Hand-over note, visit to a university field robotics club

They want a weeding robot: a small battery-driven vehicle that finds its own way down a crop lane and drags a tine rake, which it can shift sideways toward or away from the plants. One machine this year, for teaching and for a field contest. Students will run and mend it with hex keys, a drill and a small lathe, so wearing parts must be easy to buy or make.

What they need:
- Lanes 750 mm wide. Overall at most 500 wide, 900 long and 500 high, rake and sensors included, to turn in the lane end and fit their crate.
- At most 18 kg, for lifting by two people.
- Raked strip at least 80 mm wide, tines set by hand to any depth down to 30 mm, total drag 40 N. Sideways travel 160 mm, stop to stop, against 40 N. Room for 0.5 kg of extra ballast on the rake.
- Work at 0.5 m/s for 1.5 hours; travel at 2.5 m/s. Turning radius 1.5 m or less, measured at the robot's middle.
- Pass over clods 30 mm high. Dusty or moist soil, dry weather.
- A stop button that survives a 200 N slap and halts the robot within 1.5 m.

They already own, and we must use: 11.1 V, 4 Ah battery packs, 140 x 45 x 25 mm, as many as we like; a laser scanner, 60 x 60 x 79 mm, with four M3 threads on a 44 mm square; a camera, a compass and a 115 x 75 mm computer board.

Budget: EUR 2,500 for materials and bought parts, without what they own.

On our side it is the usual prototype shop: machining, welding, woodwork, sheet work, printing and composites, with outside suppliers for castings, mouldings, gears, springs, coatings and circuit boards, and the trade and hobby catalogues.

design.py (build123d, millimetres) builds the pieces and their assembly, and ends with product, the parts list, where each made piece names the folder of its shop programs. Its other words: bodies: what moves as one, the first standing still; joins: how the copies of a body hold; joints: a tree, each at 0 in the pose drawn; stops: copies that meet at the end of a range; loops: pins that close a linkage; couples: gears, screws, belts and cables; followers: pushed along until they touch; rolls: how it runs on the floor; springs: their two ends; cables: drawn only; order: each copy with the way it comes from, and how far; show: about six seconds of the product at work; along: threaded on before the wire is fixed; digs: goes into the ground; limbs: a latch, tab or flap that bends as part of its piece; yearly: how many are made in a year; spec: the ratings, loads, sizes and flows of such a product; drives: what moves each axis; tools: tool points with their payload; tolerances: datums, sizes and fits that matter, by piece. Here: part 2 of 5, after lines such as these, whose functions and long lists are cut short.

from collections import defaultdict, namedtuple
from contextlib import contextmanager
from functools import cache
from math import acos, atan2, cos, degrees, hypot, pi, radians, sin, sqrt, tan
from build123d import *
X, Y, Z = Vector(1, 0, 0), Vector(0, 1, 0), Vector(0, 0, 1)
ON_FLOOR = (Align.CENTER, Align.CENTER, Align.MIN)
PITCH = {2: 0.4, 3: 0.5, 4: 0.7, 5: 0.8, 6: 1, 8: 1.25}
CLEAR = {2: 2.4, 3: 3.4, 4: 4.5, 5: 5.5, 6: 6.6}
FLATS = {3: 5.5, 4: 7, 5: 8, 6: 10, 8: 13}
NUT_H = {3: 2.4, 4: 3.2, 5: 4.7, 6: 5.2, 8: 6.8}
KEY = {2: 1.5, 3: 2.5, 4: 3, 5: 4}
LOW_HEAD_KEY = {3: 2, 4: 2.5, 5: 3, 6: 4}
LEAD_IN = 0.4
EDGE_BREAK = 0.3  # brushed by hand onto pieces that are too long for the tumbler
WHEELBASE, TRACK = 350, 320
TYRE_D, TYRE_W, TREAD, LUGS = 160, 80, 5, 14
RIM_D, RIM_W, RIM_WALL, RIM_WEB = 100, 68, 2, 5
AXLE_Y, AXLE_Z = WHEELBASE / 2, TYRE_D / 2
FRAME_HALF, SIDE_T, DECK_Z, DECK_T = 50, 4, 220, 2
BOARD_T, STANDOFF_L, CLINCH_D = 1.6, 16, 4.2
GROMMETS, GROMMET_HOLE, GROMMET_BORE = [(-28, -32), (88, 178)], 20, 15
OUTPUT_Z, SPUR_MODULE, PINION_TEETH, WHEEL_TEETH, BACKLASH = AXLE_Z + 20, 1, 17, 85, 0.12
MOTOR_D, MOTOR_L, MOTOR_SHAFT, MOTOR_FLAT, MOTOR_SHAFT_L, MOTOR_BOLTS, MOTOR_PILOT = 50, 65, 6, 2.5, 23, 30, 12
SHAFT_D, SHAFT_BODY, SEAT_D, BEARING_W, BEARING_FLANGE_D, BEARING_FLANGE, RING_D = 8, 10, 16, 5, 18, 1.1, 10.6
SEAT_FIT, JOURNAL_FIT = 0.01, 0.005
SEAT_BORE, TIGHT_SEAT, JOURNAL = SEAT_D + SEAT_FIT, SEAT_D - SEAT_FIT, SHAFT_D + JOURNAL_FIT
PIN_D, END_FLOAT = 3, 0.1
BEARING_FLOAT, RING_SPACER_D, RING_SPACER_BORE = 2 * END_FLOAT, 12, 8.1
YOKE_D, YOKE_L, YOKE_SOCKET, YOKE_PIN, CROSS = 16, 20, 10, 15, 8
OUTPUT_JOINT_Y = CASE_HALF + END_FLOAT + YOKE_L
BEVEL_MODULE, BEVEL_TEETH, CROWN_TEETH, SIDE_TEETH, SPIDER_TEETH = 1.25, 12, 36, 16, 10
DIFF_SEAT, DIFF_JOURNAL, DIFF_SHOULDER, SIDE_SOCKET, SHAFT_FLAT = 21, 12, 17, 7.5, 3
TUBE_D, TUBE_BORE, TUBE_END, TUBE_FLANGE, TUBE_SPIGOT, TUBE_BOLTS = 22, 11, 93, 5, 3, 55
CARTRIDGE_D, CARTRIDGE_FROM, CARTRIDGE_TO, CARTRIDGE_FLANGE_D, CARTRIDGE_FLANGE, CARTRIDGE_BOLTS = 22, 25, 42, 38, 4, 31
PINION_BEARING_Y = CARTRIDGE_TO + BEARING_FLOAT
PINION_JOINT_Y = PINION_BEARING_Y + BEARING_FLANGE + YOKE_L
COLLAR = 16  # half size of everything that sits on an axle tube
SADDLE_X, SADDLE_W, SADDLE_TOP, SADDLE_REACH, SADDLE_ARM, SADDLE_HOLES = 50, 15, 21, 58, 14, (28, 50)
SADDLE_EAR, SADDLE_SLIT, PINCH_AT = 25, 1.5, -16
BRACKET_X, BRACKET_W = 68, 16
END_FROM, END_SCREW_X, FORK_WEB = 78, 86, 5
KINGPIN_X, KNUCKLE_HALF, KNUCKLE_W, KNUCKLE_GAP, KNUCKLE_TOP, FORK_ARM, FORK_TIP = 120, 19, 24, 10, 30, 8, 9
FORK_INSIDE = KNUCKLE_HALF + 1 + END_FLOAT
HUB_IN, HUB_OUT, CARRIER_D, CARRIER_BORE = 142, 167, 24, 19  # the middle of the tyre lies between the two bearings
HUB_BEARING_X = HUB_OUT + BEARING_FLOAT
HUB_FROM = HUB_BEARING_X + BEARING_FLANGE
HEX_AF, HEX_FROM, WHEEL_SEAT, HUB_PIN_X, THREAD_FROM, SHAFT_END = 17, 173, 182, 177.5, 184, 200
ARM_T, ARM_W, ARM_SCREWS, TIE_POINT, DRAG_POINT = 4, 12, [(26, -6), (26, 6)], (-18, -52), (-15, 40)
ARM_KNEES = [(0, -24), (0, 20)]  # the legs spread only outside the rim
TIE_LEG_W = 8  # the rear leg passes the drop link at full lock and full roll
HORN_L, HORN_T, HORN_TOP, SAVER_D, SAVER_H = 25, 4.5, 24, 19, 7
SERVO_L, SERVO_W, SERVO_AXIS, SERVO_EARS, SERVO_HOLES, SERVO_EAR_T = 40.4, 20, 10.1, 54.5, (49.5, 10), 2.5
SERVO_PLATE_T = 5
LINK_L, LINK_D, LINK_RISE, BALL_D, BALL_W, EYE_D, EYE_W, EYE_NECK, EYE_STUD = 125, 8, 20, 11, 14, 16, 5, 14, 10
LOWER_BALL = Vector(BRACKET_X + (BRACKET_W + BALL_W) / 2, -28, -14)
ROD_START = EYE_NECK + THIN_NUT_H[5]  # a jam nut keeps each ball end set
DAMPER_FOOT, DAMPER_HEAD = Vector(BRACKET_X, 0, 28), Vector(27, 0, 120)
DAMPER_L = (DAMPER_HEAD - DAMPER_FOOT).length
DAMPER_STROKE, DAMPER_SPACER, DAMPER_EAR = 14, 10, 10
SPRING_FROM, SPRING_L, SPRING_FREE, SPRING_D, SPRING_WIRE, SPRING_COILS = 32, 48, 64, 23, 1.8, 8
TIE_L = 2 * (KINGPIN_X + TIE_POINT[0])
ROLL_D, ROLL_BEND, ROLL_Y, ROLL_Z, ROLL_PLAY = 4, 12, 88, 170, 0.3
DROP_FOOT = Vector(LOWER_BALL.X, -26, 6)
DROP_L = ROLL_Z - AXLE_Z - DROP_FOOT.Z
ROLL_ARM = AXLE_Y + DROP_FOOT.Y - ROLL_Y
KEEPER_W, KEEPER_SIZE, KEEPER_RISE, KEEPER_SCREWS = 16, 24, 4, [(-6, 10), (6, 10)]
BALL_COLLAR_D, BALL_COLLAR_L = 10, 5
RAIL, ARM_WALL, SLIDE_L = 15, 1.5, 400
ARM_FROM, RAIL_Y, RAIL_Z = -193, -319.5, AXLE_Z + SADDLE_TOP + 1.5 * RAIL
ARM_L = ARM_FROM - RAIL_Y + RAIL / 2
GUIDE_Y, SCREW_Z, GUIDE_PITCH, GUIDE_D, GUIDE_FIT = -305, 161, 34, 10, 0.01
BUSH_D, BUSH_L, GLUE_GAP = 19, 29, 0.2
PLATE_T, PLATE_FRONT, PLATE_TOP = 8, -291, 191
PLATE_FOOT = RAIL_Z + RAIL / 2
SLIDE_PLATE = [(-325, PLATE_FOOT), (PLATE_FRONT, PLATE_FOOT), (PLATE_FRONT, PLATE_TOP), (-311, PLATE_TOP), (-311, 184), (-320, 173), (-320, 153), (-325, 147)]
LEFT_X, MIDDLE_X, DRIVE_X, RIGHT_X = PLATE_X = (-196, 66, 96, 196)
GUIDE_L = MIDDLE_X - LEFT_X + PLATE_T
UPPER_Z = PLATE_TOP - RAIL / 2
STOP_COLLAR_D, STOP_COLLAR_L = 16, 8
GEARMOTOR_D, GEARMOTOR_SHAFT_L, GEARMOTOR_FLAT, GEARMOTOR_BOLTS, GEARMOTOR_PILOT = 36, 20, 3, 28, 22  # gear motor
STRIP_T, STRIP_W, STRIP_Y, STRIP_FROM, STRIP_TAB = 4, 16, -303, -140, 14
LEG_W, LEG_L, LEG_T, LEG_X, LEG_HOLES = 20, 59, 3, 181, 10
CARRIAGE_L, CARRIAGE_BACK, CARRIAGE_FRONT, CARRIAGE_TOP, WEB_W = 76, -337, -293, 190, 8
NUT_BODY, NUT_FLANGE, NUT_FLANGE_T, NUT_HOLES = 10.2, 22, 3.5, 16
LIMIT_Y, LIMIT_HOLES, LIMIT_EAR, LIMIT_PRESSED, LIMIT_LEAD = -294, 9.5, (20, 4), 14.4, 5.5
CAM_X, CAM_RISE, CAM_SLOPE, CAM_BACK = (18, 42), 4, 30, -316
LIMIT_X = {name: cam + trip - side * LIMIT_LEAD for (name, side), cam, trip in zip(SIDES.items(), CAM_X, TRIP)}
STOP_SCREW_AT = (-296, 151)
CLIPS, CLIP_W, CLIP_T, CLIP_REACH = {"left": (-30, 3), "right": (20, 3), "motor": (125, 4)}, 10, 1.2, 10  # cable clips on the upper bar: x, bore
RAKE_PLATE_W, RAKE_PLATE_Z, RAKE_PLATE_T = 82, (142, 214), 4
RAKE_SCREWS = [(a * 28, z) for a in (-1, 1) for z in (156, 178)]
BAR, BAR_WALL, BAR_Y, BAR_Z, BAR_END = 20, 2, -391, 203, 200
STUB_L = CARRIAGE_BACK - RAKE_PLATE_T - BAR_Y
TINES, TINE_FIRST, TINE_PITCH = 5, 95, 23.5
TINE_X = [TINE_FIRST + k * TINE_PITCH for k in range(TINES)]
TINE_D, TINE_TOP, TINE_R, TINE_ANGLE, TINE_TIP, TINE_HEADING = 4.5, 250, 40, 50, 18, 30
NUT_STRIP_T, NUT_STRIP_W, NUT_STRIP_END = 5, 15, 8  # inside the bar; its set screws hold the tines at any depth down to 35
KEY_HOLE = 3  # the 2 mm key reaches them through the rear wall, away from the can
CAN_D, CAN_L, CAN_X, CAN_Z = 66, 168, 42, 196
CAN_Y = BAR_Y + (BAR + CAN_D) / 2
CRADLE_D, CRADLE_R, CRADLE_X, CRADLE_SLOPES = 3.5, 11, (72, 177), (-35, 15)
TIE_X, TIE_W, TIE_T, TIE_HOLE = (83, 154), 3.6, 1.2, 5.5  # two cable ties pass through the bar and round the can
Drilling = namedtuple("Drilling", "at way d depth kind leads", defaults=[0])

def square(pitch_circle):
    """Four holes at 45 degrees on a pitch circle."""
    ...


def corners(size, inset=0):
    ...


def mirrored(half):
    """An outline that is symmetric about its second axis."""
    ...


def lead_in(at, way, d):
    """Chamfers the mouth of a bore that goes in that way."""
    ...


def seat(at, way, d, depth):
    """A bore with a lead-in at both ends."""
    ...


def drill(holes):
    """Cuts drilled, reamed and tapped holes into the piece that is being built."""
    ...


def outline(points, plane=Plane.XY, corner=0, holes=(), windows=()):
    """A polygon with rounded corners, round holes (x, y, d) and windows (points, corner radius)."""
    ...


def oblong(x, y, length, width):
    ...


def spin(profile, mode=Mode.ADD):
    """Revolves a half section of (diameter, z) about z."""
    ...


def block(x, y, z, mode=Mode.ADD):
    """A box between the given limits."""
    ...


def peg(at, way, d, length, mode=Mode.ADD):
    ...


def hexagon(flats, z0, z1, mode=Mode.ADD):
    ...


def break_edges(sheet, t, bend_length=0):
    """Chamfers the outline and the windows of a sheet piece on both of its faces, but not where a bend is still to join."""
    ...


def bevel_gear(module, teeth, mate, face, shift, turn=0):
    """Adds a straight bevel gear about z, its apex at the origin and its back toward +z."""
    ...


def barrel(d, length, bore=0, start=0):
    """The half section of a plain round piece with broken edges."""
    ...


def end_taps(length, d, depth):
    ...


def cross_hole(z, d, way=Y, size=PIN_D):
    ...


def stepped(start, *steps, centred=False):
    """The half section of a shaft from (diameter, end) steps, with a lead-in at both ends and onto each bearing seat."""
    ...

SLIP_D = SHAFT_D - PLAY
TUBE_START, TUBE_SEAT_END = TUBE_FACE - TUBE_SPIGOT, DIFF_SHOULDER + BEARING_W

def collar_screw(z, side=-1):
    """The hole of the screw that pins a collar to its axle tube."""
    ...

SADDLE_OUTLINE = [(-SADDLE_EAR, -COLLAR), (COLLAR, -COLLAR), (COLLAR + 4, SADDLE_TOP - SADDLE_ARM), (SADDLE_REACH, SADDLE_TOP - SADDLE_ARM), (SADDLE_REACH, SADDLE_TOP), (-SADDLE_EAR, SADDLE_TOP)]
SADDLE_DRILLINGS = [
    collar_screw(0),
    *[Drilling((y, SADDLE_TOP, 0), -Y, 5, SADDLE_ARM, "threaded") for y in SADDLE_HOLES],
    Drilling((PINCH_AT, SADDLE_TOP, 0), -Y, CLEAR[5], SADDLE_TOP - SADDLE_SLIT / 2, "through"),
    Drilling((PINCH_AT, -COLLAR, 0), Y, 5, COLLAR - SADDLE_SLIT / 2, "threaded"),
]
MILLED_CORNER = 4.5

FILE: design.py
@cache
def make_saddle():
    """A slit clamp: the radial screw clocks it, and the pinch screw holds it against the weight of the rake."""
    with BuildPart() as saddle:
        extrude(outline(SADDLE_OUTLINE, Plane.XY.offset(-SADDLE_W / 2), MILLED_CORNER), SADDLE_W, dir=Z)
        seat(-Z * (SADDLE_W / 2), Z, TUBE_D, SADDLE_W)
        drill(SADDLE_DRILLINGS)
        block((-SADDLE_EAR, 0), (-SADDLE_SLIT / 2, SADDLE_SLIT / 2), (-SADDLE_W, SADDLE_W), Mode.SUBTRACT)
    return saddle.part


EAR_FACE = -BALL_W / 2
BRACKET_OUTLINE = [
    (COLLAR, -COLLAR), (COLLAR, COLLAR - 1), (EAR_FACE, COLLAR - 1), (EAR_FACE, DAMPER_FOOT.Z + 6), (EAR_FACE - DAMPER_EAR, DAMPER_FOOT.Z + 6), (EAR_FACE - DAMPER_EAR, DROP_FOOT.Z + 7),
    (LOWER_BALL.Y - 7, DROP_FOOT.Z + 7), (LOWER_BALL.Y - 7, LOWER_BALL.Z - 7), (LOWER_BALL.Y + 8, LOWER_BALL.Z - 7), (-10, -COLLAR),
]
BRACKET_LINK_HOLES = [Drilling((ball.Y, ball.Z, BRACKET_W / 2), -Z, 4, BRACKET_W, "threaded") for ball in (LOWER_BALL, DROP_FOOT)]
BRACKET_DRILLINGS = [collar_screw(0), Drilling((EAR_FACE, DAMPER_FOOT.Z, 0), -X, 4, DAMPER_EAR, "threaded")]


def bracket_section():
    with BuildSketch() as sketch:
        add(outline(BRACKET_OUTLINE))
        fillet([v for v in sketch.vertices() if v.Y < COLLAR], MILLED_CORNER)
    return sketch.sketch


@cache
def make_link_bracket():
    with BuildPart() as bracket:
        extrude(bracket_section(), BRACKET_W / 2, both=True)
        seat(-Z * (BRACKET_W / 2), Z, TUBE_D, BRACKET_W)
        drill(BRACKET_LINK_HOLES + BRACKET_DRILLINGS)
    return bracket.part


def symmetric(half):
    """An outline that is symmetric about its first axis."""
    return [*[(u, -v) for u, v in half], *reversed(half)]


FORK_FACE = TUBE_END + FORK_WEB
FORK_OUTLINE = symmetric([(END_FROM, COLLAR), (TUBE_END, COLLAR), (FORK_FACE + 3, FORK_INSIDE + FORK_ARM), (KINGPIN_X + FORK_TIP, FORK_INSIDE + FORK_ARM), (KINGPIN_X + FORK_TIP, FORK_INSIDE), (FORK_FACE + 6, FORK_INSIDE), (FORK_FACE, COLLAR - 3)])
KINGPIN_SEAT = 8
FORK_DRILLINGS = [
    *[Drilling((END_SCREW_X, side * COLLAR, 0), -Y * side, CLEAR[4], COLLAR, "through") for side in (-1, 1)],
    Drilling((KINGPIN_X, FORK_INSIDE + FORK_ARM, 0), -Y, KINGPIN_SEAT, 2 * (FORK_INSIDE + FORK_ARM), "reamed"),
]


def fork_section():
    with BuildSketch() as sketch:
        add(outline(FORK_OUTLINE))
        fillet([v for v in sketch.vertices() if v.X > KINGPIN_X or v.X < TUBE_END], 3)
        fillet([v for v in sketch.vertices() if TUBE_END <= v.X < KINGPIN_X], 6.5)
    return sketch.sketch


@cache
def make_axle_fork():
    with BuildPart() as fork:
        extrude(fork_section(), COLLAR, both=True)
        peg((END_FROM, 0, 0), X, TUBE_D, TUBE_END - END_FROM, Mode.SUBTRACT)
        peg((TUBE_END, 0, 0), X, SEAT_BORE, FORK_WEB, Mode.SUBTRACT)
        lead_in(X * END_FROM, X, TUBE_D)
        lead_in(X * FORK_FACE, -X, SEAT_BORE)
        drill(FORK_DRILLINGS)
    return fork.part


KNUCKLE_TIP, KNUCKLE_BOSS, KNUCKLE_THROAT = KINGPIN_X - FORK_TIP, (KINGPIN_X + 17, KINGPIN_X + 35), 13
KNUCKLE_OUTLINE = [
    (KNUCKLE_TIP, -KNUCKLE_HALF), (HUB_IN + 3, -KNUCKLE_HALF), (HUB_OUT, -KNUCKLE_THROAT), (HUB_OUT, KNUCKLE_THROAT),
    (KNUCKLE_BOSS[1], KNUCKLE_TOP), (KNUCKLE_BOSS[0], KNUCKLE_TOP), (KNUCKLE_BOSS[0], KNUCKLE_HALF), (KNUCKLE_TIP, KNUCKLE_HALF),
    *symmetric([(KNUCKLE_TIP, -KNUCKLE_GAP), (KINGPIN_X + 6, -KNUCKLE_GAP), (KINGPIN_X + 13, -KNUCKLE_THROAT), (HUB_IN, -KNUCKLE_THROAT)]),
]
KNUCKLE_DRILLINGS = [
    Drilling((KINGPIN_X, KNUCKLE_HALF, 0), -Y, 5, 2 * KNUCKLE_HALF, "threaded"),
    *[Drilling((KINGPIN_X + u, KNUCKLE_TOP, v), -Y, 4, 10, "tapped") for u, v in ARM_SCREWS],
]


def knuckle_section():
    with BuildSketch() as sketch:
        add(outline(KNUCKLE_OUTLINE))
        fillet([v for v in sketch.vertices() if v.X > KINGPIN_X and v.Y < KNUCKLE_TOP], 3.5)
    return sketch.sketch


@cache
def make_knuckle():
    with BuildPart() as knuckle:
        extrude(knuckle_section(), KNUCKLE_W / 2, both=True)
        seat(X * HUB_IN, X, SEAT_BORE, HUB_OUT - HUB_IN)
        drill(KNUCKLE_DRILLINGS)
    return knuckle.part


@cache
def make_steering_arm():
    """Serves both sides, turned over. Its origin lies on the kingpin."""
    with BuildPart() as arm:
        with BuildSketch() as sketch:
            for screw, knee, ball, width in zip(ARM_SCREWS, ARM_KNEES, (TIE_POINT, DRAG_POINT), (TIE_LEG_W, ARM_W)):
                for end in (screw, ball):
                    SlotCenterPoint((Vector(knee) + Vector(end)) / 2, end, width)
            with Locations(TIE_POINT):
                Circle(ARM_W / 2)
            SlotCenterPoint((ARM_SCREWS[0][0], 0), ARM_SCREWS[1], ARM_W + 2)
            with Locations(*ARM_SCREWS):
                Circle(CLEAR[4] / 2, mode=Mode.SUBTRACT)
            with Locations(TIE_POINT, DRAG_POINT):
                Circle(4.2 / 2, mode=Mode.SUBTRACT)
        extrude(amount=ARM_T)
    return arm.part


CARRIER_OUTSIDE = [(2 * COLLAR - 2 * LEAD_IN, END_FROM), (2 * COLLAR, END_FROM + LEAD_IN), (2 * COLLAR, FORK_FACE), (CARRIER_D, FORK_FACE + 8), (CARRIER_D, HUB_OUT - LEAD_IN), (CARRIER_D - 2 * LEAD_IN, HUB_OUT)]
CARRIER_CONE = 17  # the point of a 118 degree drill leaves the inner lead-in
CARRIER_INSIDE = [
    (TUBE_D + 2 * LEAD_IN, END_FROM), (TUBE_D, END_FROM + LEAD_IN), (TUBE_D, TUBE_END), (CARRIER_BORE, TUBE_END), (CARRIER_BORE, HUB_IN),
    (CARRIER_CONE, HUB_IN), (SEAT_BORE, HUB_IN + (CARRIER_CONE - SEAT_BORE) / 2 / tan(radians(59))), (SEAT_BORE, HUB_OUT - LEAD_IN), (SEAT_BORE + 2 * LEAD_IN, HUB_OUT),
]
CARRIER_HOLES = [collar_screw(END_SCREW_X, side) for side in (-1, 1)]


@cache
def make_hub_carrier():
    with BuildPart() as carrier:
        spin(CARRIER_OUTSIDE + CARRIER_INSIDE[::-1])
        drill(CARRIER_HOLES)
    return carrier.part


SHAFT_START, FLAT_END, JOURNAL_END = SIDE_SOCKET + 0.3, DIFF_SHOULDER - 1, TUBE_SEAT_END + 2
HUB_SHOULDER = HUB_IN - BEARING_FLANGE
WHEEL_END = [(JOURNAL, HUB_FROM), (SLIP_D, SHAFT_END)]  # M8 from THREAD_FROM on
HUB_PIN = cross_hole(HUB_PIN_X, SHAFT_D)
REAR_SHAFT_PROFILE = stepped(SHAFT_START, (SLIP_D, JOURNAL_END), (SHAFT_BODY, HUB_SHOULDER), *WHEEL_END, centred=True)
FRONT_SHAFT_PROFILE = stepped(SHAFT_START, (SLIP_D, JOURNAL_END), (SHAFT_BODY, FORK_FACE + BEARING_FLANGE - BEARING_W), (JOURNAL, FORK_FACE + BEARING_FLANGE), (SLIP_D, KINGPIN_X - YOKE_L + YOKE_SOCKET))
FRONT_SHAFT_PIN = cross_hole(KINGPIN_X - YOKE_PIN, SHAFT_D)
STUB_PROFILE = stepped(KINGPIN_X + YOKE_L - YOKE_SOCKET, (SLIP_D, KINGPIN_X + YOKE_L), (SHAFT_BODY, HUB_SHOULDER), *WHEEL_END, centred=True)
STUB_PIN = cross_hole(KINGPIN_X + YOKE_PIN, SHAFT_D, X)


def half_shaft(profile, pin):
    with BuildPart() as shaft:
        spin(profile)
        block((-SHAFT_D, SHAFT_D), (SHAFT_FLAT, SHAFT_D), (SHAFT_START, FLAT_END), Mode.SUBTRACT)  # the side gear drives on this flat
        drill([pin])
    return shaft.part


@cache
def make_rear_half_shaft():
    return half_shaft(REAR_SHAFT_PROFILE, HUB_PIN)


@cache
def make_front_half_shaft():
    return half_shaft(FRONT_SHAFT_PROFILE, FRONT_SHAFT_PIN)


@cache
def make_stub_axle():
    with BuildPart() as axle:
        spin(STUB_PROFILE)
        drill([STUB_PIN, HUB_PIN])
    return axle.part


RING_SPACER_CHAMFER = (RING_SPACER_D - RING_D) / 2  # its faces touch the inner rings only
BEARING_DEEP = BEARING_W - BEARING_FLANGE
HUB_SPACER_L = HUB_BEARING_X - HUB_IN - 2 * BEARING_DEEP
PINION_SPACER_L = PINION_BEARING_Y - CARTRIDGE_FROM - 2 * BEARING_DEEP


def ring_spacer(length):
    with BuildPart() as spacer:
        Cylinder(RING_SPACER_D / 2, length, align=ON_FLOOR)
        chamfer(spacer.edges().filter_by(GeomType.CIRCLE), RING_SPACER_CHAMFER)
        Cylinder(RING_SPACER_BORE / 2, length, align=ON_FLOOR, mode=Mode.SUBTRACT)
    return spacer.part


@cache
def make_hub_spacer():
    return ring_spacer(HUB_SPACER_L)


@cache
def make_pinion_spacer():
    return ring_spacer(PINION_SPACER_L)


HUB_D = 20
HUB_OUTSIDE = [(RING_D, HUB_FROM), (RING_D, HUB_FROM + 0.6), (HUB_D, HUB_FROM + 0.6), (HUB_D, WHEEL_SEAT)]
HEX_PIN = cross_hole(HUB_PIN_X, HEX_AF)


@cache
def make_hexagon_hub():
    """For model-car wheels with a 17 mm hexagon."""
    with BuildPart() as hub:
        spin([(0, HUB_FROM), *HUB_OUTSIDE[:3], (HUB_D, HEX_FROM), (0, HEX_FROM)])
        hexagon(HEX_AF, HEX_FROM, WHEEL_SEAT)
        peg((0, 0, HUB_FROM), Z, SHAFT_D, WHEEL_SEAT, Mode.SUBTRACT)
        drill([HEX_PIN])
    return hub.part


DRAG_BALL = Vector(KINGPIN_X + DRAG_POINT[0], DRAG_POINT[1], KNUCKLE_TOP + ARM_T + BALL_W / 2)
HORN_BALL_Z = SADDLE_TOP + SERVO_PLATE_T + HORN_TOP + BALL_W / 2
HORN_BALL = Vector(DRAG_BALL.X - sqrt(LINK_L**2 - (HORN_BALL_Z - DRAG_BALL.Z) ** 2), DRAG_BALL.Y, HORN_BALL_Z)
SERVO_AT = Vector(HORN_BALL.X, HORN_BALL.Y + HORN_L, SADDLE_TOP + SERVO_PLATE_T)
SERVO_MIDDLE = SERVO_L / 2 - SERVO_AXIS
SERVO_SCREWS = [(SERVO_AT.X + SERVO_MIDDLE + x, SERVO_AT.Y + y) for x, y in corners(SERVO_HOLES)]
SERVO_DRILLINGS = [Drilling((x, y, SERVO_PLATE_T), -Z, 4, SERVO_PLATE_T, "threaded") for x, y in SERVO_SCREWS]


@cache
def make_servo_plate():
    """Its window is open to the front, so that the servo slides in with its lead under the plate"""
    edge, front = SADDLE_X + SADDLE_W / 2, 17
    half = [(36, 46), (SADDLE_X - SADDLE_W / 2, 20), (edge, 20), (edge, SADDLE_REACH), (36, SERVO_AT.Y + front)]
    window = oblong(SERVO_AT.X + SERVO_MIDDLE, SERVO_AT.Y + front / 2, SERVO_L + 0.6, SERVO_W + 0.6 + front)
    with BuildPart() as plate:
        extrude(outline(mirrored(half), corner=3, holes=[(side * SADDLE_X, y, CLEAR[5]) for side in (-1, 1) for y in SADDLE_HOLES], windows=[(window, 1)]), SERVO_PLATE_T, dir=Z)
        drill(SERVO_DRILLINGS)
    return plate.part


def link_taps(centres):
    return end_taps(centres - 2 * ROD_START, 5, EYE_STUD + 1)


def link_rod(centres):
    with BuildPart() as rod:
        spin(barrel(LINK_D, centres - 2 * ROD_START))
        drill(link_taps(centres))
    return rod.part


@cache
def make_link():
    return link_rod(LINK_L)


@cache
def make_tie_rod():
    return link_rod(TIE_L)


@cache
def make_drop_link():
    return link_rod(DROP_L)


def bent_wire(points, radius, d):
    with BuildPart() as wire:
        with BuildLine() as path:
            FilletPolyline(*points, radius=radius)
        with BuildSketch(Plane(points[0], z_dir=Vector(points[1]) - Vector(points[0]))):
            Circle(d / 2)
        sweep(path=path.line)
    return wire.part


ROLL_TIP = ROLL_ARM + BALL_W / 2 + BALL_COLLAR_L + 1
ROLL_PATH = [Vector(x, y) for x, y in mirrored([(DROP_FOOT.X, ROLL_TIP), (DROP_FOOT.X, 0)])]


@cache
def make_anti_roll_bar():
    return bent_wire(ROLL_PATH, ROLL_BEND, ROLL_D)


@cache
def make_bar_keeper():
    """Its slot crosses the notch in the side plate, and its outer face meets the bar's bend."""
    with BuildPart() as keeper:
        extrude(outline(oblong(0, KEEPER_RISE, KEEPER_SIZE, KEEPER_SIZE), corner=3, holes=[(y, z, CLEAR[4]) for y, z in KEEPER_SCREWS]), KEEPER_W, dir=Z)
        with BuildSketch():
            SlotCenterPoint((-KEEPER_SIZE / 2, 0), (0, 0), ROLL_D + ROLL_PLAY)
        extrude(amount=KEEPER_W, mode=Mode.SUBTRACT)
    return keeper.part


@cache
def make_damper_spring():
    with BuildPart() as spring:
        Cylinder(SPRING_D / 2, SPRING_L, align=ON_FLOOR)
        Cylinder(SPRING_D / 2 - SPRING_WIRE, SPRING_L, align=ON_FLOOR, mode=Mode.SUBTRACT)
    return spring.part


# ---------------------------------------------------------------- cross slide and rake


def square_bar(size, start, end, holes=(), wall=None):
    """Along x; with a wall it is a tube."""
    with BuildPart() as bar:
        block((start, end), (-size / 2, size / 2), (-size / 2, size / 2))
        if wall:
            block((start, end), (wall - size / 2, size / 2 - wall), (wall - size / 2, size / 2 - wall), Mode.SUBTRACT)
        else:
            chamfer(bar.faces().filter_by(Axis.X).edges(), EDGE_BREAK)
        drill(holes)
    return bar.part


def across(x, d, way=Z, size=RAIL):
    return Drilling(X * x + way * (size / 2), -way, d, size, "through")


ARM_HOLES = [*[across(ARM_FROM + AXLE_Y + y, CLEAR[5]) for y in SADDLE_HOLES], across(ARM_FROM - RAIL_Y, CLEAR[6])]
LEG_SCREWS = [LEG_X + a * LEG_HOLES / 2 for a in (-1, 1)]
RAIL_HOLES = [*[across(x, CLEAR[4]) for x in PLATE_X], *[across(side * SADDLE_X, CLEAR[6]) for side in (-1, 1)], *[across(x, CLEAR[3], Y) for x in LEG_SCREWS]]
UPPER_Y = PLATE_FRONT + RAIL / 2
STRIP_BOLT, STRIP_SCREW = (STRIP_FROM + STRIP_TAB / 2, UPPER_Y), (SLIDE_L / 2 - 10, UPPER_Y)
UPPER_HOLES = [
    *[across(x, CLEAR[3], Y) for x in PLATE_X],
    across(STRIP_BOLT[0], CLEAR[3]),
    Drilling((STRIP_SCREW[0], 0, RAIL / 2), -Z, 3, 9, "tapped"),
    *[Drilling((x, 0, RAIL / 2), -Z, 4, 9, "tapped") for x, _ in CLIPS.values()],
]


@cache
def make_slide_arm():
    return square_bar(RAIL, 0, ARM_L, ARM_HOLES, ARM_WALL)


@cache
def make_lower_rail():
    return square_bar(RAIL, -SLIDE_L / 2, SLIDE_L / 2, RAIL_HOLES)


@cache
def make_upper_bar():
    return square_bar(RAIL, -SLIDE_L / 2, SLIDE_L / 2, UPPER_HOLES)


GUIDE_Z = (SCREW_Z - GUIDE_PITCH / 2, SCREW_Z + GUIDE_PITCH / 2)


def through_plate(y, z, d, kind, leads=0):
    return Drilling((y - GUIDE_Y, z - SCREW_Z, PLATE_T), -Z, d, PLATE_T, kind, leads)


PLATE_EDGE_HOLES = [Drilling((RAIL_Y - GUIDE_Y, PLATE_FOOT - SCREW_Z, PLATE_T / 2), Y, 4, 12, "tapped"), Drilling((PLATE_FRONT - GUIDE_Y, UPPER_Z - SCREW_Z, PLATE_T / 2), -X, 3, 6, "tapped")]
STRIP_HOLE = Drilling((0, PLATE_TOP - SCREW_Z, PLATE_T / 2), -Y, 3, 6, "tapped")
BEARING_PLATE_HOLES = [
    through_plate(GUIDE_Y, SCREW_Z, TIGHT_SEAT, "reamed", 2),
    *[through_plate(GUIDE_Y, z, GUIDE_D, "reamed", 2) for z in GUIDE_Z],
    through_plate(*STOP_SCREW_AT, 4, "threaded"),
    Drilling((0, PLATE_TOP - SCREW_Z, PLATE_T / 2), -Y, 4, PLATE_TOP - GUIDE_Z[1] - 3, "threaded"),  # set screws of the two rods
    Drilling((PLATE_FRONT - GUIDE_Y, GUIDE_Z[0] - SCREW_Z, PLATE_T / 2), -X, 4, PLATE_FRONT - GUIDE_Y - 3, "threaded"),
]
DRIVE_PLATE_HOLES = [through_plate(GUIDE_Y, SCREW_Z, GEARMOTOR_PILOT, "reamed", 1), *[through_plate(GUIDE_Y + y, SCREW_Z + z, CLEAR[3], "through") for y, z in square(GEARMOTOR_BOLTS)]]


def slide_plate_section():
    """Its origin lies on the lead screw's axis."""
    return outline([(y - GUIDE_Y, z - SCREW_Z) for y, z in SLIDE_PLATE], corner=1)


def slide_plate(holes):
    with BuildPart() as plate:
        extrude(slide_plate_section(), PLATE_T, dir=Z)
        drill(holes + PLATE_EDGE_HOLES)
    return plate.part


@cache
def make_bearing_plate():
    """Both faces are milled: the two bearings of the middle plate seat on them, and stand 0.2 apart inside it."""
    return slide_plate(BEARING_PLATE_HOLES)


@cache
def make_drive_plate():
    return slide_plate([*DRIVE_PLATE_HOLES, STRIP_HOLE])


@cache
def make_end_plate():
    return slide_plate([STRIP_HOLE])


STOP_COLLAR_OUTSIDE = [(RING_D, 0), (RING_D, 0.6), (STOP_COLLAR_D, 0.6), (STOP_COLLAR_D, STOP_COLLAR_L - LEAD_IN), (STOP_COLLAR_D - 2 * LEAD_IN, STOP_COLLAR_L)]
STOP_COLLAR_HOLE = Drilling((STOP_COLLAR_D / 2, 0, 4.3), -X, 4, STOP_COLLAR_D / 2 - 2, "threaded")


@cache
def make_stop_collar():
    """Its nose touches only the bearing's inner ring."""
    with BuildPart() as collar:
        spin([(SHAFT_D, 0), *STOP_COLLAR_OUTSIDE, (SHAFT_D, STOP_COLLAR_L)])
        drill([STOP_COLLAR_HOLE])
    return collar.part


LIMIT_SCREWS = {name: [(x + a * LIMIT_HOLES / 2, LIMIT_Y) for a in (-1, 1)] for name, x in LIMIT_X.items()}
STRIP_DRILLINGS = [
    *[Drilling((x, y, STRIP_T), -Z, 2, STRIP_T, "threaded") for pair in LIMIT_SCREWS.values() for x, y in pair],
    *[Drilling((x, y, STRIP_T), -Z, CLEAR[3], STRIP_T, "through") for x, y in (STRIP_BOLT, STRIP_SCREW, (DRIVE_X, GUIDE_Y), (RIGHT_X, GUIDE_Y))],
    Drilling((MIDDLE_X, GUIDE_Y, STRIP_T), -Z, CLEAR[4], STRIP_T, "through"),  # the upper rod's set screw is reached through this
]


@cache
def make_switch_strip():
    """A tab at each end lies on the upper bar, and an ear carries each limit switch."""
    rear, front, tab, ear = STRIP_Y - STRIP_W / 2, STRIP_Y + STRIP_W / 2, PLATE_FRONT + RAIL, LIMIT_Y + LIMIT_EAR[1]
    steps = [  # of the front edge, from the right: where each ends, and how far forward it lies
        (STRIP_SCREW[0] - STRIP_TAB / 2, tab), (LIMIT_X["right"] + LIMIT_EAR[0] / 2, front), (LIMIT_X["right"] - LIMIT_EAR[0] / 2, ear),
        (LIMIT_X["left"] + LIMIT_EAR[0] / 2, front), (STRIP_FROM + STRIP_TAB, ear), (STRIP_FROM, tab),
    ]
    points = [(STRIP_FROM, rear), (SLIDE_L / 2, rear)]
    for x, y in steps:
        points += [(points[-1][0], y), (x, y)]
    with BuildPart() as strip:
        extrude(outline(points, corner=1.5), STRIP_T, dir=Z)
        break_edges(strip, STRIP_T)
        drill(STRIP_DRILLINGS)
    return strip.part


@cache
def make_slide_leg():
    """Its origin lies between its two screws."""
    with BuildPart() as leg:
        extrude(outline(oblong(0, (RAIL - LEG_L) / 2, LEG_W, LEG_L), corner=2, holes=[(x - LEG_X, 0, CLEAR[3]) for x in LEG_SCREWS]), LEG_T, dir=Z)
    return leg.part


INSERT_D, INSERT_L = 5, 8


@cache
def make_carriage():
    """Its origin lies on the lead screw's axis, which is x."""
    half, back, front = CARRIAGE_L / 2, CARRIAGE_BACK - GUIDE_Y, CARRIAGE_FRONT - GUIDE_Y
    low, high = -GUIDE_PITCH / 2, CARRIAGE_TOP - SCREW_Z
    strip_top, crest, cam_back = PLATE_TOP + STRIP_T - SCREW_Z, LIMIT_Y - LIMIT_PRESSED - GUIDE_Y, CAM_BACK - GUIDE_Y
    toe, (first, last), ramp = crest - CAM_RISE, CAM_X, CAM_RISE / tan(radians(CAM_SLOPE))
    cam = [(first - ramp, cam_back), (last + ramp, cam_back), (last + ramp, toe), (last, crest), (first, crest), (first - ramp, toe)]
    with BuildPart() as carriage:
        block((-half, half), (back, front), (low, high))
        peg((-half, 0, low), X, 2 * front, CARRIAGE_L)
        block((-half, half), (back, back + 10), (high, strip_top + 8))
        block((half - WEB_W, half), (back, toe), (high, strip_top + 8))
        block((first - ramp, half), (cam_back, toe), (high, strip_top + 8))
        extrude(outline(cam, Plane.XY.offset(strip_top + 1)), 7, dir=Z)
        for x in (-27, -9, 9):  # pockets between ribs
            block((x - 7, x + 7), (back + 12, -front - 0.5), (low, high), Mode.SUBTRACT)
        for z in GUIDE_Z:
            peg((-half, 0, z - SCREW_Z), X, GUIDE_D + 3, CARRIAGE_L, Mode.SUBTRACT)
            for side in (-1, 1):
                peg((side * half, 0, z - SCREW_Z), -X * side, BUSH_D + GLUE_GAP, BUSH_L, Mode.SUBTRACT)
        peg((-half, 0, 0), X, NUT_BODY + 0.4, CARRIAGE_L, Mode.SUBTRACT)
        for side in (-1, 1):
            peg((-half, side * NUT_HOLES / 2, 0), X, 2.2, 12, Mode.SUBTRACT)
        for x, z in RAKE_SCREWS:
            peg((x, back, z - SCREW_Z), Y, INSERT_D, INSERT_L + 2, Mode.SUBTRACT)
    return carriage.part


@cache
def make_carriage_plate():
    with BuildPart() as plate:
        extrude(outline(oblong(0, sum(RAKE_PLATE_Z) / 2, RAKE_PLATE_W, RAKE_PLATE_Z[1] - RAKE_PLATE_Z[0]), corner=2, holes=[(x, z, CLEAR[4]) for x, z in RAKE_SCREWS]), RAKE_PLATE_T, dir=Z)
    return plate.part


def mitred(end, side, holes=()):
    """Rake tube along x, mitred through the origin."""
    with BuildPart() as tube:
        add(square_bar(BAR, -BAR / 2, end, holes, BAR_WALL))
        split(bisect_by=Plane((0, 0, 0), z_dir=(1, side, 0)))
    return tube.part


BAR_HOLES = [
    *[across(x, TINE_D + 0.1, Z, BAR) for x in TINE_X],
    *[Drilling((x, -BAR / 2, 0), Y, KEY_HOLE, BAR_WALL + 2, "through") for x in TINE_X],
    *[across(x, TIE_HOLE, Z, BAR) for x in TIE_X],
    *[Drilling((x, 0, -BAR / 2), Z, CRADLE_D + 0.2, BAR_WALL + 2, "through") for x in CRADLE_X],
]
NUT_STRIP_HOLES = [Drilling((x, 0, NUT_STRIP_T), -Z, 4, NUT_STRIP_T, "threaded") for x in TINE_X]


@cache
def make_rake_bar():
    return mitred(BAR_END, -1, BAR_HOLES)


@cache
def make_rake_stub():
    return mitred(STUB_L, 1)


@cache
def make_nut_strip():
    with BuildPart() as strip:
        extrude(outline(oblong(TINE_X[TINES // 2], 0, TINE_X[-1] - TINE_X[0] + 2 * NUT_STRIP_END, NUT_STRIP_W), corner=2), NUT_STRIP_T, dir=Z)
        drill(NUT_STRIP_HOLES)
    return strip.part


TINE_LEAD = TINE_R * tan(radians(TINE_ANGLE / 2))
TINE_POINT = Vector(0, -sin(radians(TINE_ANGLE)), -cos(radians(TINE_ANGLE))) * (TINE_LEAD + TINE_TIP)
TINE_CORNER = Z * (TINE_D / 2 * sin(radians(TINE_ANGLE)) - TINE_POINT.Z)  # the tip stands on the ground
TINE_PATH = [Z * TINE_TOP, TINE_CORNER, TINE_CORNER + TINE_POINT]


@cache
def make_tine():
    return bent_wire(TINE_PATH, TINE_R, TINE_D)


# The can lies in a vee of wire that hangs under the bar.
CRADLE_DOWN, CRADLE_UP = (Y.rotate(Axis.X, slope) for slope in CRADLE_SLOPES)
CRADLE_REAR, CRADLE_FRONT = (Vector(0, CAN_Y - BAR_Y, CAN_Z - BAR_Z) + way.cross(X) * ((CAN_D + CRADLE_D) / 2) for way in (CRADLE_DOWN, CRADLE_UP))
CRADLE_SIDE = [
    Z * (BAR_WALL + 2 - BAR / 2),
    CRADLE_REAR - CRADLE_DOWN * (CRADLE_REAR.Y / CRADLE_DOWN.Y),
    CRADLE_REAR + CRADLE_DOWN * ((CAN_D + CRADLE_D) / 2 * tan(radians(CRADLE_SLOPES[1] - CRADLE_SLOPES[0]) / 2)),
    CRADLE_FRONT + CRADLE_UP * (CRADLE_R + 1),
]
CRADLE_PATH = [*[p + X * CRADLE_X[0] for p in CRADLE_SIDE], *[p + X * CRADLE_X[1] for p in reversed(CRADLE_SIDE)]]


@cache
def make_can_cradle():
    return bent_wire(CRADLE_PATH, CRADLE_R, CRADLE_D)


# ---------------------------------------------------------------- standard parts


def shank(d, length):
    tip = 0.6 * PITCH[d]
    return [(d, 0), (d, tip - length), (d - 2 * tip, -length), (0, -length)]


@cache
def make_cap_screw(d, length):
    head = {2: 3.8, 3: 5.5, 4: 7, 5: 8.5}[d]
    with BuildPart() as screw:
        spin([(0, d), (0.9 * head, d), (head, 0.9 * d), (head, 0), *shank(d, length)])
        hexagon(KEY[d], 0.45 * d, d, Mode.SUBTRACT)
    return screw.part


@cache
def make_button_screw(d, length):
    head, high = 1.9 * d, 0.55 * d
    with BuildPart() as screw:
        spin([(0, high), (0.41 * head, high), (0.9 * head, 0.4 * high), (head, 0.15 * high), (head, 0), *shank(d, length)])
        hexagon(LOW_HEAD_KEY[d], 0.3 * high, high, Mode.SUBTRACT)
    return screw.part


@cache
def make_sunk_screw(d, length):
    with BuildPart() as screw:
        spin([(0, 0), (2.24 * d, 0), (d, -0.62 * d), *shank(d, length)[1:]])
        hexagon(LOW_HEAD_KEY[d], -0.45 * d, 0, Mode.SUBTRACT)
    return screw.part


@cache
def make_set_screw(d, length):
    with BuildPart() as screw:
        spin([(0, 0), *shank(d, length)])
        hexagon(d / 2, -0.4 * length, 0, Mode.SUBTRACT)
    return screw.part


@cache
def make_tapping_screw(d, length):
    with BuildPart() as screw:
        spin([(0, 2.2), (3.5, 2.2), (5.6, 1.2), (5.6, 0), (d, 0), (d, 1.5 - length), (1, -length), (0, -length)])
        for x, y in ((1.5, 0.3), (0.3, 1.5)):
            block((-x, x), (-y, y), (1, 2.2), Mode.SUBTRACT)
    return screw.part


def chamfered_hexagon(flats, high):
    edge = flats * 0.06
    hexagon(flats, 0, high)
    spin([(0, 0), (flats, 0), (1.2 * flats, 1.3 * edge), (1.2 * flats, high - 1.3 * edge), (flats, high), (0, high)], Mode.INTERSECT)


@cache
def make_bolt(d, length):
    with BuildPart() as bolt:
        chamfered_hexagon(FLATS[d], 4)
        spin([(0, 0), *shank(d, length)])
    return bolt.part


@cache
def make_threaded_rod(d, length):
    with BuildPart() as rod:
        spin([(0, 0), *shank(d, length)])
    return rod.part


@cache
def make_nut(d):
    with BuildPart() as nut:
        chamfered_hexagon(FLATS[d], NUT_H[d])
        peg((0, 0, 0), Z, d, NUT_H[d], Mode.SUBTRACT)
    return nut.part


@cache
def make_lock_nut(d):
    high = {3: 4, 4: 5, 5: 6.2, 6: 7, 8: 9.2}[d]
    with BuildPart() as nut:
        add(make_nut(d))
        spin([(d, NUT_H[d]), (0.94 * FLATS[d], NUT_H[d]), (0.8 * FLATS[d], high), (d, high)])
    return nut.part


@cache
def make_sleeve(bore, outside, start, end):
    """Washers, spacers, inserts, standoffs, pins and bearing rings."""
    with BuildPart() as sleeve:
        spin([(bore, start), (outside, start), (outside, end), (bore, end)])
    return sleeve.part


@cache
def make_flanged(bore, outside, length, flange, flange_t):
    """Flanged bushes and bearing rings: the flange seats on z = 0."""
    with BuildPart() as ring:
        spin([(bore, flange_t), (flange, flange_t), (flange, 0), (outside, 0), (outside, flange_t - length + 0.3), (outside - 0.6, flange_t - length), (bore, flange_t - length)])
    return ring.part

@cache
def make_spring_pin(length):
    with BuildPart() as pin:
        spin([(PIN_D - 1.2, 0), (PIN_D, 0), (PIN_D, 0.6 - length), (PIN_D - 0.5, -length), (PIN_D - 1.2, -length)])
        block((-0.18, 0.18), (-PIN_D, 0), (-length, 0), Mode.SUBTRACT)
    return pin.part


@cache
def make_clinch_nut():
    with BuildPart() as nut:
        spin([(3, -0.9), (CLINCH_D, -0.9), (CLINCH_D, 0), (6.3, 0), (6.3, 1.5), (3, 1.5)])
    return nut.part


@cache
def make_guide_rod():
    with BuildPart() as rod:
        spin(barrel(GUIDE_D - GUIDE_FIT, GUIDE_L))
    return rod.part


@cache
def make_ball_bush():
    with BuildPart() as bush:
        spin(barrel(BUSH_D, BUSH_L, GUIDE_D + 0.04))
    return bush.part


@cache
def make_cable_clip(bore):
    """The screw stands at the origin, and the cable runs along x."""
    centre = (CLIP_REACH, bore / 2 + CLIP_T)
    with BuildPart() as clip:
        extrude(outline(oblong(0, (CLIP_REACH - 5) / 2, CLIP_W, CLIP_REACH + 5), corner=1, holes=[(0, 0, 4.4)]), 2 * CLIP_T, dir=Z)
        peg((-CLIP_W / 2, *centre), X, bore + 2 * CLIP_T, CLIP_W)
        peg((-CLIP_W / 2, *centre), X, bore, CLIP_W, Mode.SUBTRACT)
    return clip.part


@cache
def make_cable_tie():
    """Through the rake bar, whose axis is x, and round the can."""
    can, edge = Vector(CAN_Y - BAR_Y, CAN_Z - BAR_Z), sqrt(TIE_HOLE**2 - TIE_W**2) / 2
    top, foot = Vector(edge, BAR / 2), Vector(edge, -BAR / 2)
    leave = lambda at, side: can + (at - can).normalized().rotate(Axis.Z, side * degrees(acos(CAN_D / 2 / (at - can).length))) * (CAN_D / 2)
    with BuildPart() as tie:
        with BuildSketch(Plane.YZ) as band:
            with BuildLine():
                Polyline(leave(top, -1), top, foot, leave(foot, 1))
                ThreePointArc(leave(foot, 1), can + X * (CAN_D / 2), leave(top, -1))
            inside = make_face()
            offset(amount=TIE_T)
            add(inside, mode=Mode.SUBTRACT)
        extrude(band.sketch, TIE_W / 2, both=True)
        block((-3.1, 3.1), (can.X - 3.2, can.X + 3.2), (can.Y - CAN_D / 2 - 4.6, can.Y - CAN_D / 2 - 0.2))  # head
    return tie.part


KINGPIN_L = 10


@cache
def make_kingpin():
    """Shoulder screw ISO 7379, 6 x 10, M5."""
    with BuildPart() as screw:
        spin([(0, KINGPIN_L + 4.5), (9.2, KINGPIN_L + 4.5), (10, KINGPIN_L + 4), (10, KINGPIN_L), (6, KINGPIN_L), (6, 0), (3.9, 0), (3.9, -2.4), (5, -2.4), *shank(5, 9.5)[1:]])
        hexagon(3, KINGPIN_L + 2.1, KINGPIN_L + 4.5, Mode.SUBTRACT)
    return screw.part


BALL_COLLAR_TAP = Drilling((BALL_COLLAR_D / 2, 0, BALL_COLLAR_L / 2), -X, 3, BALL_COLLAR_D / 2, "threaded")


@cache
def make_ball_collar():
    with BuildPart() as collar:
        spin(barrel(BALL_COLLAR_D, BALL_COLLAR_L, ROLL_D + 0.1))
        drill([BALL_COLLAR_TAP])
    return collar.part


@cache
def make_grommet():
    with BuildPart() as grommet:
        lip = GROMMET_HOLE + 5
        spin([(GROMMET_BORE, -2), (lip - 2, -2), (lip, 0), (GROMMET_HOLE, 0), (GROMMET_HOLE, DECK_T), (lip, DECK_T), (lip - 2, DECK_T + 2), (GROMMET_BORE, DECK_T + 2)])
    return grommet.part


# ---------------------------------------------------------------- bought model-car parts


def eye(at=0):
    """The ring that holds a ball, about x."""
    peg((-EYE_W / 2, 0, at), X, EYE_D, EYE_W)


def ball_seat(at=0):
    with Locations((0, 0, at)):
        Sphere(BALL_D / 2 + 0.04, rotation=(0, 90, 0), mode=Mode.SUBTRACT)


@cache
def make_ball():
    with BuildPart() as ball:
        Sphere(BALL_D / 2)
        Cylinder(3, BALL_W)
        Cylinder(4.1 / 2, BALL_W, mode=Mode.SUBTRACT)
    return ball.part


@cache
def make_ball_end():
    with BuildPart() as end:
        eye()
        spin([(0, 6), (EYE_W - 0.4, 6), (EYE_W - 0.4, 8.5), (LINK_D, EYE_NECK - 3), (LINK_D, EYE_NECK), (5, EYE_NECK), (5, EYE_NECK + EYE_STUD), (0, EYE_NECK + EYE_STUD)])
        ball_seat()
    return end.part


PISTON_AT, PISTON_T, DAMPER_ROD, DAMPER_THREAD = 36, 4, 4, 18


@cache
def make_damper_body():
    """The upper ball lies at the origin and the rod leaves along +z."""
    top, bottom = PISTON_AT - DAMPER_STROKE, PISTON_AT + PISTON_T + DAMPER_STROKE
    with BuildPart() as body:
        eye()
        spin([(0, 6), (EYE_W - 0.4, 6), (EYE_W - 0.4, 9), (16, 12), (16, top), (DAMPER_THREAD, top), (DAMPER_THREAD, SPRING_FROM + 6), (16, SPRING_FROM + 7), (16, bottom + 2), (10, bottom + 6), (DAMPER_ROD + 0.06, bottom + 6), (DAMPER_ROD + 0.06, bottom), (13, bottom), (13, top), (0, top)])
        ball_seat()
    return body.part


@cache
def make_damper_rod():
    cup = SPRING_FROM + SPRING_L
    inside = SPRING_D - 2 * SPRING_WIRE - 0.4
    with BuildPart() as rod:
        eye(DAMPER_L)
        spin([(0, PISTON_AT), (12.9, PISTON_AT), (12.9, PISTON_AT + PISTON_T), (DAMPER_ROD, PISTON_AT + PISTON_T), (DAMPER_ROD, cup - 3), (inside, cup - 3), (inside, cup), (SPRING_D + 1, cup), (SPRING_D + 1, cup + 2),
              (8, cup + 4), (8, DAMPER_L - 11), (EYE_W - 0.4, DAMPER_L - 9), (EYE_W - 0.4, DAMPER_L - 6), (0, DAMPER_L - 6)])
        ball_seat(DAMPER_L)
    return rod.part


@cache
def make_preload_ring():
    with BuildPart() as ring:
        spin([(DAMPER_THREAD, SPRING_FROM - 4), (SPRING_D + 1, SPRING_FROM - 4), (SPRING_D + 1, SPRING_FROM), (DAMPER_THREAD, SPRING_FROM)])
        with Locations((0, 0, SPRING_FROM - 3)), PolarLocations(SPRING_D / 2 + 1, 10):
            Cylinder(1.2, 3, mode=Mode.SUBTRACT)
    return ring.part


def yoke_ears(length):
    """A fork with its ears on x, from the joint's centre at the origin along +z."""
    ear = CROSS / 2 - 0.3
    peg((0, 0, -ear), Z, YOKE_D, length + ear)
    block((-CROSS / 2 - 0.2, CROSS / 2 + 0.2), (-YOKE_D, YOKE_D), (-ear, 9.2), Mode.SUBTRACT)
    with BuildSketch(Plane.YZ) as keep:
        Circle(ear)
        Polygon((-ear, 0), (ear, 0), (ear, 9.2), (YOKE_D, 14), (YOKE_D, length), (-YOKE_D, length), (-YOKE_D, 14), (-ear, 9.2), align=None)
    extrude(keep.sketch, YOKE_D, both=True, mode=Mode.INTERSECT)
    peg((-YOKE_D / 2, 0, 0), X, 4.06, YOKE_D, Mode.SUBTRACT)


@cache
def make_yoke():
    with BuildPart() as yoke:
        yoke_ears(YOKE_L - 0.6)
        peg((0, 0, YOKE_L), -Z, RING_D, 1)
        peg((0, 0, YOKE_L), -Z, SHAFT_D, YOKE_SOCKET + 0.2, Mode.SUBTRACT)
        drill([cross_hole(YOKE_PIN, YOKE_D)])
    return yoke.part


@cache
def make_cross():
    with BuildPart() as cross:
        Box(CROSS, CROSS, CROSS - 1)
        for way in (X, Y):
            peg(way * -7.4, way, 4, 14.8)
    return cross.part


CARDAN_L = hypot(AXLE_Y - PINION_JOINT_Y - OUTPUT_JOINT_Y, OUTPUT_Z - AXLE_Z)
SPLINE = 7


@cache
def make_cardan_sleeve():
    with BuildPart() as sleeve:
        yoke_ears(16)
        peg((0, 0, 16), Z, 13, CARDAN_L - 42)
        block((-SPLINE / 2, SPLINE / 2), (-SPLINE / 2, SPLINE / 2), (16, CARDAN_L), Mode.SUBTRACT)
    return sleeve.part


@cache
def make_cardan_spline():
    half = SPLINE / 2 - 0.04
    with BuildPart() as spline:
        yoke_ears(16)
        block((-half, half), (-half, half), (16, CARDAN_L - 26))
    return spline.part


CASE_D, CASE_ROOM, SPIDER_PIN, SIDE_HUB = 30, 23, 3, 11.6


@cache
def make_differential_case():
    """With its crown wheel and the spiders' pin; along z."""
    room, hub = SIDE_SOCKET, DIFF_SHOULDER - 2.4
    with BuildPart() as case:
        back = bevel_gear(BEVEL_MODULE, CROWN_TEETH, BEVEL_TEETH, 6.5, -0.35, 180 / CROWN_TEETH)
        spin([(0, back), (42, back), (42, back + 2), (0, back + 2)])
        half = [(CASE_D, 11), (20, DIFF_SHOULDER - 1), (14.8, DIFF_SHOULDER - 1), (14.8, DIFF_SHOULDER), (DIFF_JOURNAL + JOURNAL_FIT, DIFF_SHOULDER), (DIFF_JOURNAL + JOURNAL_FIT, TUBE_SEAT_END), (0, TUBE_SEAT_END)]
        spin([*[(d, -z) for d, z in reversed(half)], *half])
        half = [(CASE_ROOM, room), (SIDE_HUB + 0.08, room), (SIDE_HUB + 0.08, hub + 0.1), (SHAFT_D + 0.04, hub + 0.1), (SHAFT_D + 0.04, TUBE_SEAT_END), (0, TUBE_SEAT_END)]
        spin([*[(d, -z) for d, z in reversed(half)], *half], Mode.SUBTRACT)
        peg((0, -CASE_ROOM / 2 - 1, 0), Y, SPIDER_PIN, CASE_ROOM + 2)
        for side in (-1, 1):  # thrust faces of the spiders
            peg((0, side * 10.1, 0), Y * side, 7, 2.5)
    return case.part


@cache
def make_side_gear():
    with BuildPart() as gear:
        back = bevel_gear(1, SIDE_TEETH, SPIDER_TEETH, 3, -0.25, 180 / SIDE_TEETH)
        peg((0, 0, back), Z, SIDE_HUB, DIFF_SHOULDER - 2.4 - back)
        with BuildSketch(Plane.XY.offset(SIDE_SOCKET)):
            Circle(SHAFT_D / 2)
            with Locations((0, SHAFT_FLAT + 0.04 + SHAFT_D / 2)):
                Rectangle(SHAFT_D, SHAFT_D, mode=Mode.SUBTRACT)
        extrude(amount=DIFF_SHOULDER, mode=Mode.SUBTRACT)
    return gear.part


@cache
def make_spider_gear():
    with BuildPart() as gear:
        back = bevel_gear(1, SPIDER_TEETH, SIDE_TEETH, 3, 0.25)
        peg((0, 0, back), Z, 6, 10 - back)
        peg((0, 0, 0), Z, SPIDER_PIN + 0.06, CASE_ROOM, Mode.SUBTRACT)
    return gear.part


@cache
def make_bevel_pinion():
    shoulder = CARTRIDGE_FROM - BEARING_FLANGE
    with BuildPart() as pinion:
        back = bevel_gear(BEVEL_MODULE, BEVEL_TEETH, CROWN_TEETH, 6.5, 0.35)
        peg((0, 0, back), Z, SHAFT_BODY, shoulder - back)
        peg((0, 0, back), Z, JOURNAL, CARTRIDGE_TO - back)
        peg((0, 0, back), Z, SLIP_D, PINION_JOINT_Y - YOKE_L + YOKE_SOCKET - back)
        drill([cross_hole(PINION_JOINT_Y - YOKE_PIN, SHAFT_D)])
    return pinion.part


@cache
def make_rim():
    """Along z, which is the axle's x."""
    inner, outer, bore = (TRACK - RIM_W) / 2, (TRACK + RIM_W) / 2, RIM_D - 2 * RIM_WALL
    with BuildPart() as rim:
        spin([(bore, inner), (RIM_D + 6, inner), (RIM_D + 6, inner + 2), (RIM_D, inner + 2), (RIM_D, outer - 2), (RIM_D + 6, outer - 2), (RIM_D + 6, outer), (bore, outer), (bore, WHEEL_SEAT + 7), (36, WHEEL_SEAT + RIM_WEB),
              (SHAFT_D + 0.4, WHEEL_SEAT + RIM_WEB), (SHAFT_D + 0.4, HEX_FROM + 1), (28, HEX_FROM + 1), (36, WHEEL_SEAT), (bore, WHEEL_SEAT + 3)])
        hexagon(HEX_AF + 0.1, HEX_FROM, WHEEL_SEAT, Mode.SUBTRACT)
        with Locations((0, 0, WHEEL_SEAT + 6)), PolarLocations(33, 6):
            Cylinder(10, 20, mode=Mode.SUBTRACT)
    return rim.part


def tyre_section(inset):
    """The carcass, or the room inside it, between the beads on the rim."""
    crown, wall, bead = TYRE_D / 2 - TREAD - inset, TYRE_W / 2 - inset, RIM_W / 2 - 2 - inset
    half = [(RIM_D / 2, bead), (RIM_D / 2 + 3.5, bead), (RIM_D / 2 + 8, wall), (crown - 9, wall), (crown, wall - 11)]
    with BuildSketch(Plane.XZ) as section:
        add(outline(symmetric(half)))
        fillet([v for v in section.vertices() if abs(v.X - half[2][0]) < 0.1], 6 - inset)
    return section.sketch


@cache
def make_tyre():
    """With chevron lugs."""
    with BuildPart() as lug:
        extrude(outline([(-13, 1.5), (-4, 1.5), (13, TYRE_W / 2 - 1), (4, TYRE_W / 2 - 1)], Plane.YZ.offset(TYRE_D / 2 - 20)), 21, dir=X)
        extrude(outline(symmetric([(TYRE_D / 2 - 22, TYRE_W / 2 - 1.5), (TYRE_D / 2 - 8, TYRE_W / 2 - 1.5), (TYRE_D / 2 + 2, TYRE_W / 2 - 13)]), Plane.XZ), 20, both=True, mode=Mode.INTERSECT)
        Cylinder(TYRE_D / 2, TYRE_W, rotation=(0, 0, 180), mode=Mode.INTERSECT)
    pair = [lug.part, Rot(0, 0, 180 / LUGS) * mirror(lug.part, Plane.XY)]
    with BuildPart() as tyre:
        revolve(tyre_section(0), Axis.Z)
        with PolarLocations(0, LUGS):
            add(pair)
        revolve(tyre_section(2.5), Axis.Z, mode=Mode.SUBTRACT)
    return tyre.part


@cache
def make_tyre_foam():
    with BuildPart() as foam:
        revolve(tyre_section(2.5), Axis.Z)
    return foam.part


# ---------------------------------------------------------------- bought drives


def d_shaft(d, flat, start, end, flat_from):
    peg((0, 0, start), -Z, d, start - end)
    block((flat, d), (-d, d), (end, flat_from), Mode.SUBTRACT)


def tapped_face(pitch_circle, d, depth):
    return [Drilling((x, y, 0), Z, d, depth, "threaded") for x, y in square(pitch_circle)]


MOTOR_HOLES, GEARMOTOR_HOLES = tapped_face(MOTOR_BOLTS, 4, 8), tapped_face(GEARMOTOR_BOLTS, 3, 7)


@cache
def make_motor_stator():
    """With the closed case that keeps soil and weeds off the bell. The mounting face lies on z = 0 and the shaft points to -z."""
    bore, room = MOTOR_SHAFT + 0.06, MOTOR_D - 3
    with BuildPart() as stator:
        spin([(bore, -2), (MOTOR_PILOT, -2), (MOTOR_PILOT, 0), (MOTOR_D - 6, 0), (MOTOR_D, 3), (MOTOR_D, MOTOR_L - 3), (MOTOR_D - 6, MOTOR_L), (0, MOTOR_L),
              (0, MOTOR_L - 2), (room - 4, MOTOR_L - 2), (room, MOTOR_L - 4), (room, 11), (20, 11), (20, MOTOR_L - 11), (bore, MOTOR_L - 11)])
        with Locations((0, 0, 16)), PolarLocations(13.5, 12):  # wound teeth
            Box(8.6, 4.6, MOTOR_L - 30, align=ON_FLOOR)
        drill(MOTOR_HOLES)
    return stator.part


@cache
def make_motor_rotor():
    bell, top = MOTOR_D - 5, MOTOR_L - 4
    with BuildPart() as rotor:
        spin([(0, top), (bell - 5, top), (bell, top - 3), (bell, 12), (bell - 8, 12), (bell - 8, top - 6), (20, top - 3), (20, top - 6.9), (0, top - 6.9)])
        d_shaft(MOTOR_SHAFT, MOTOR_FLAT, top - 6, -MOTOR_SHAFT_L, -8)
        peg((0, 0, -2.1), -Z, 9, 0.8)  # circlip
    return rotor.part
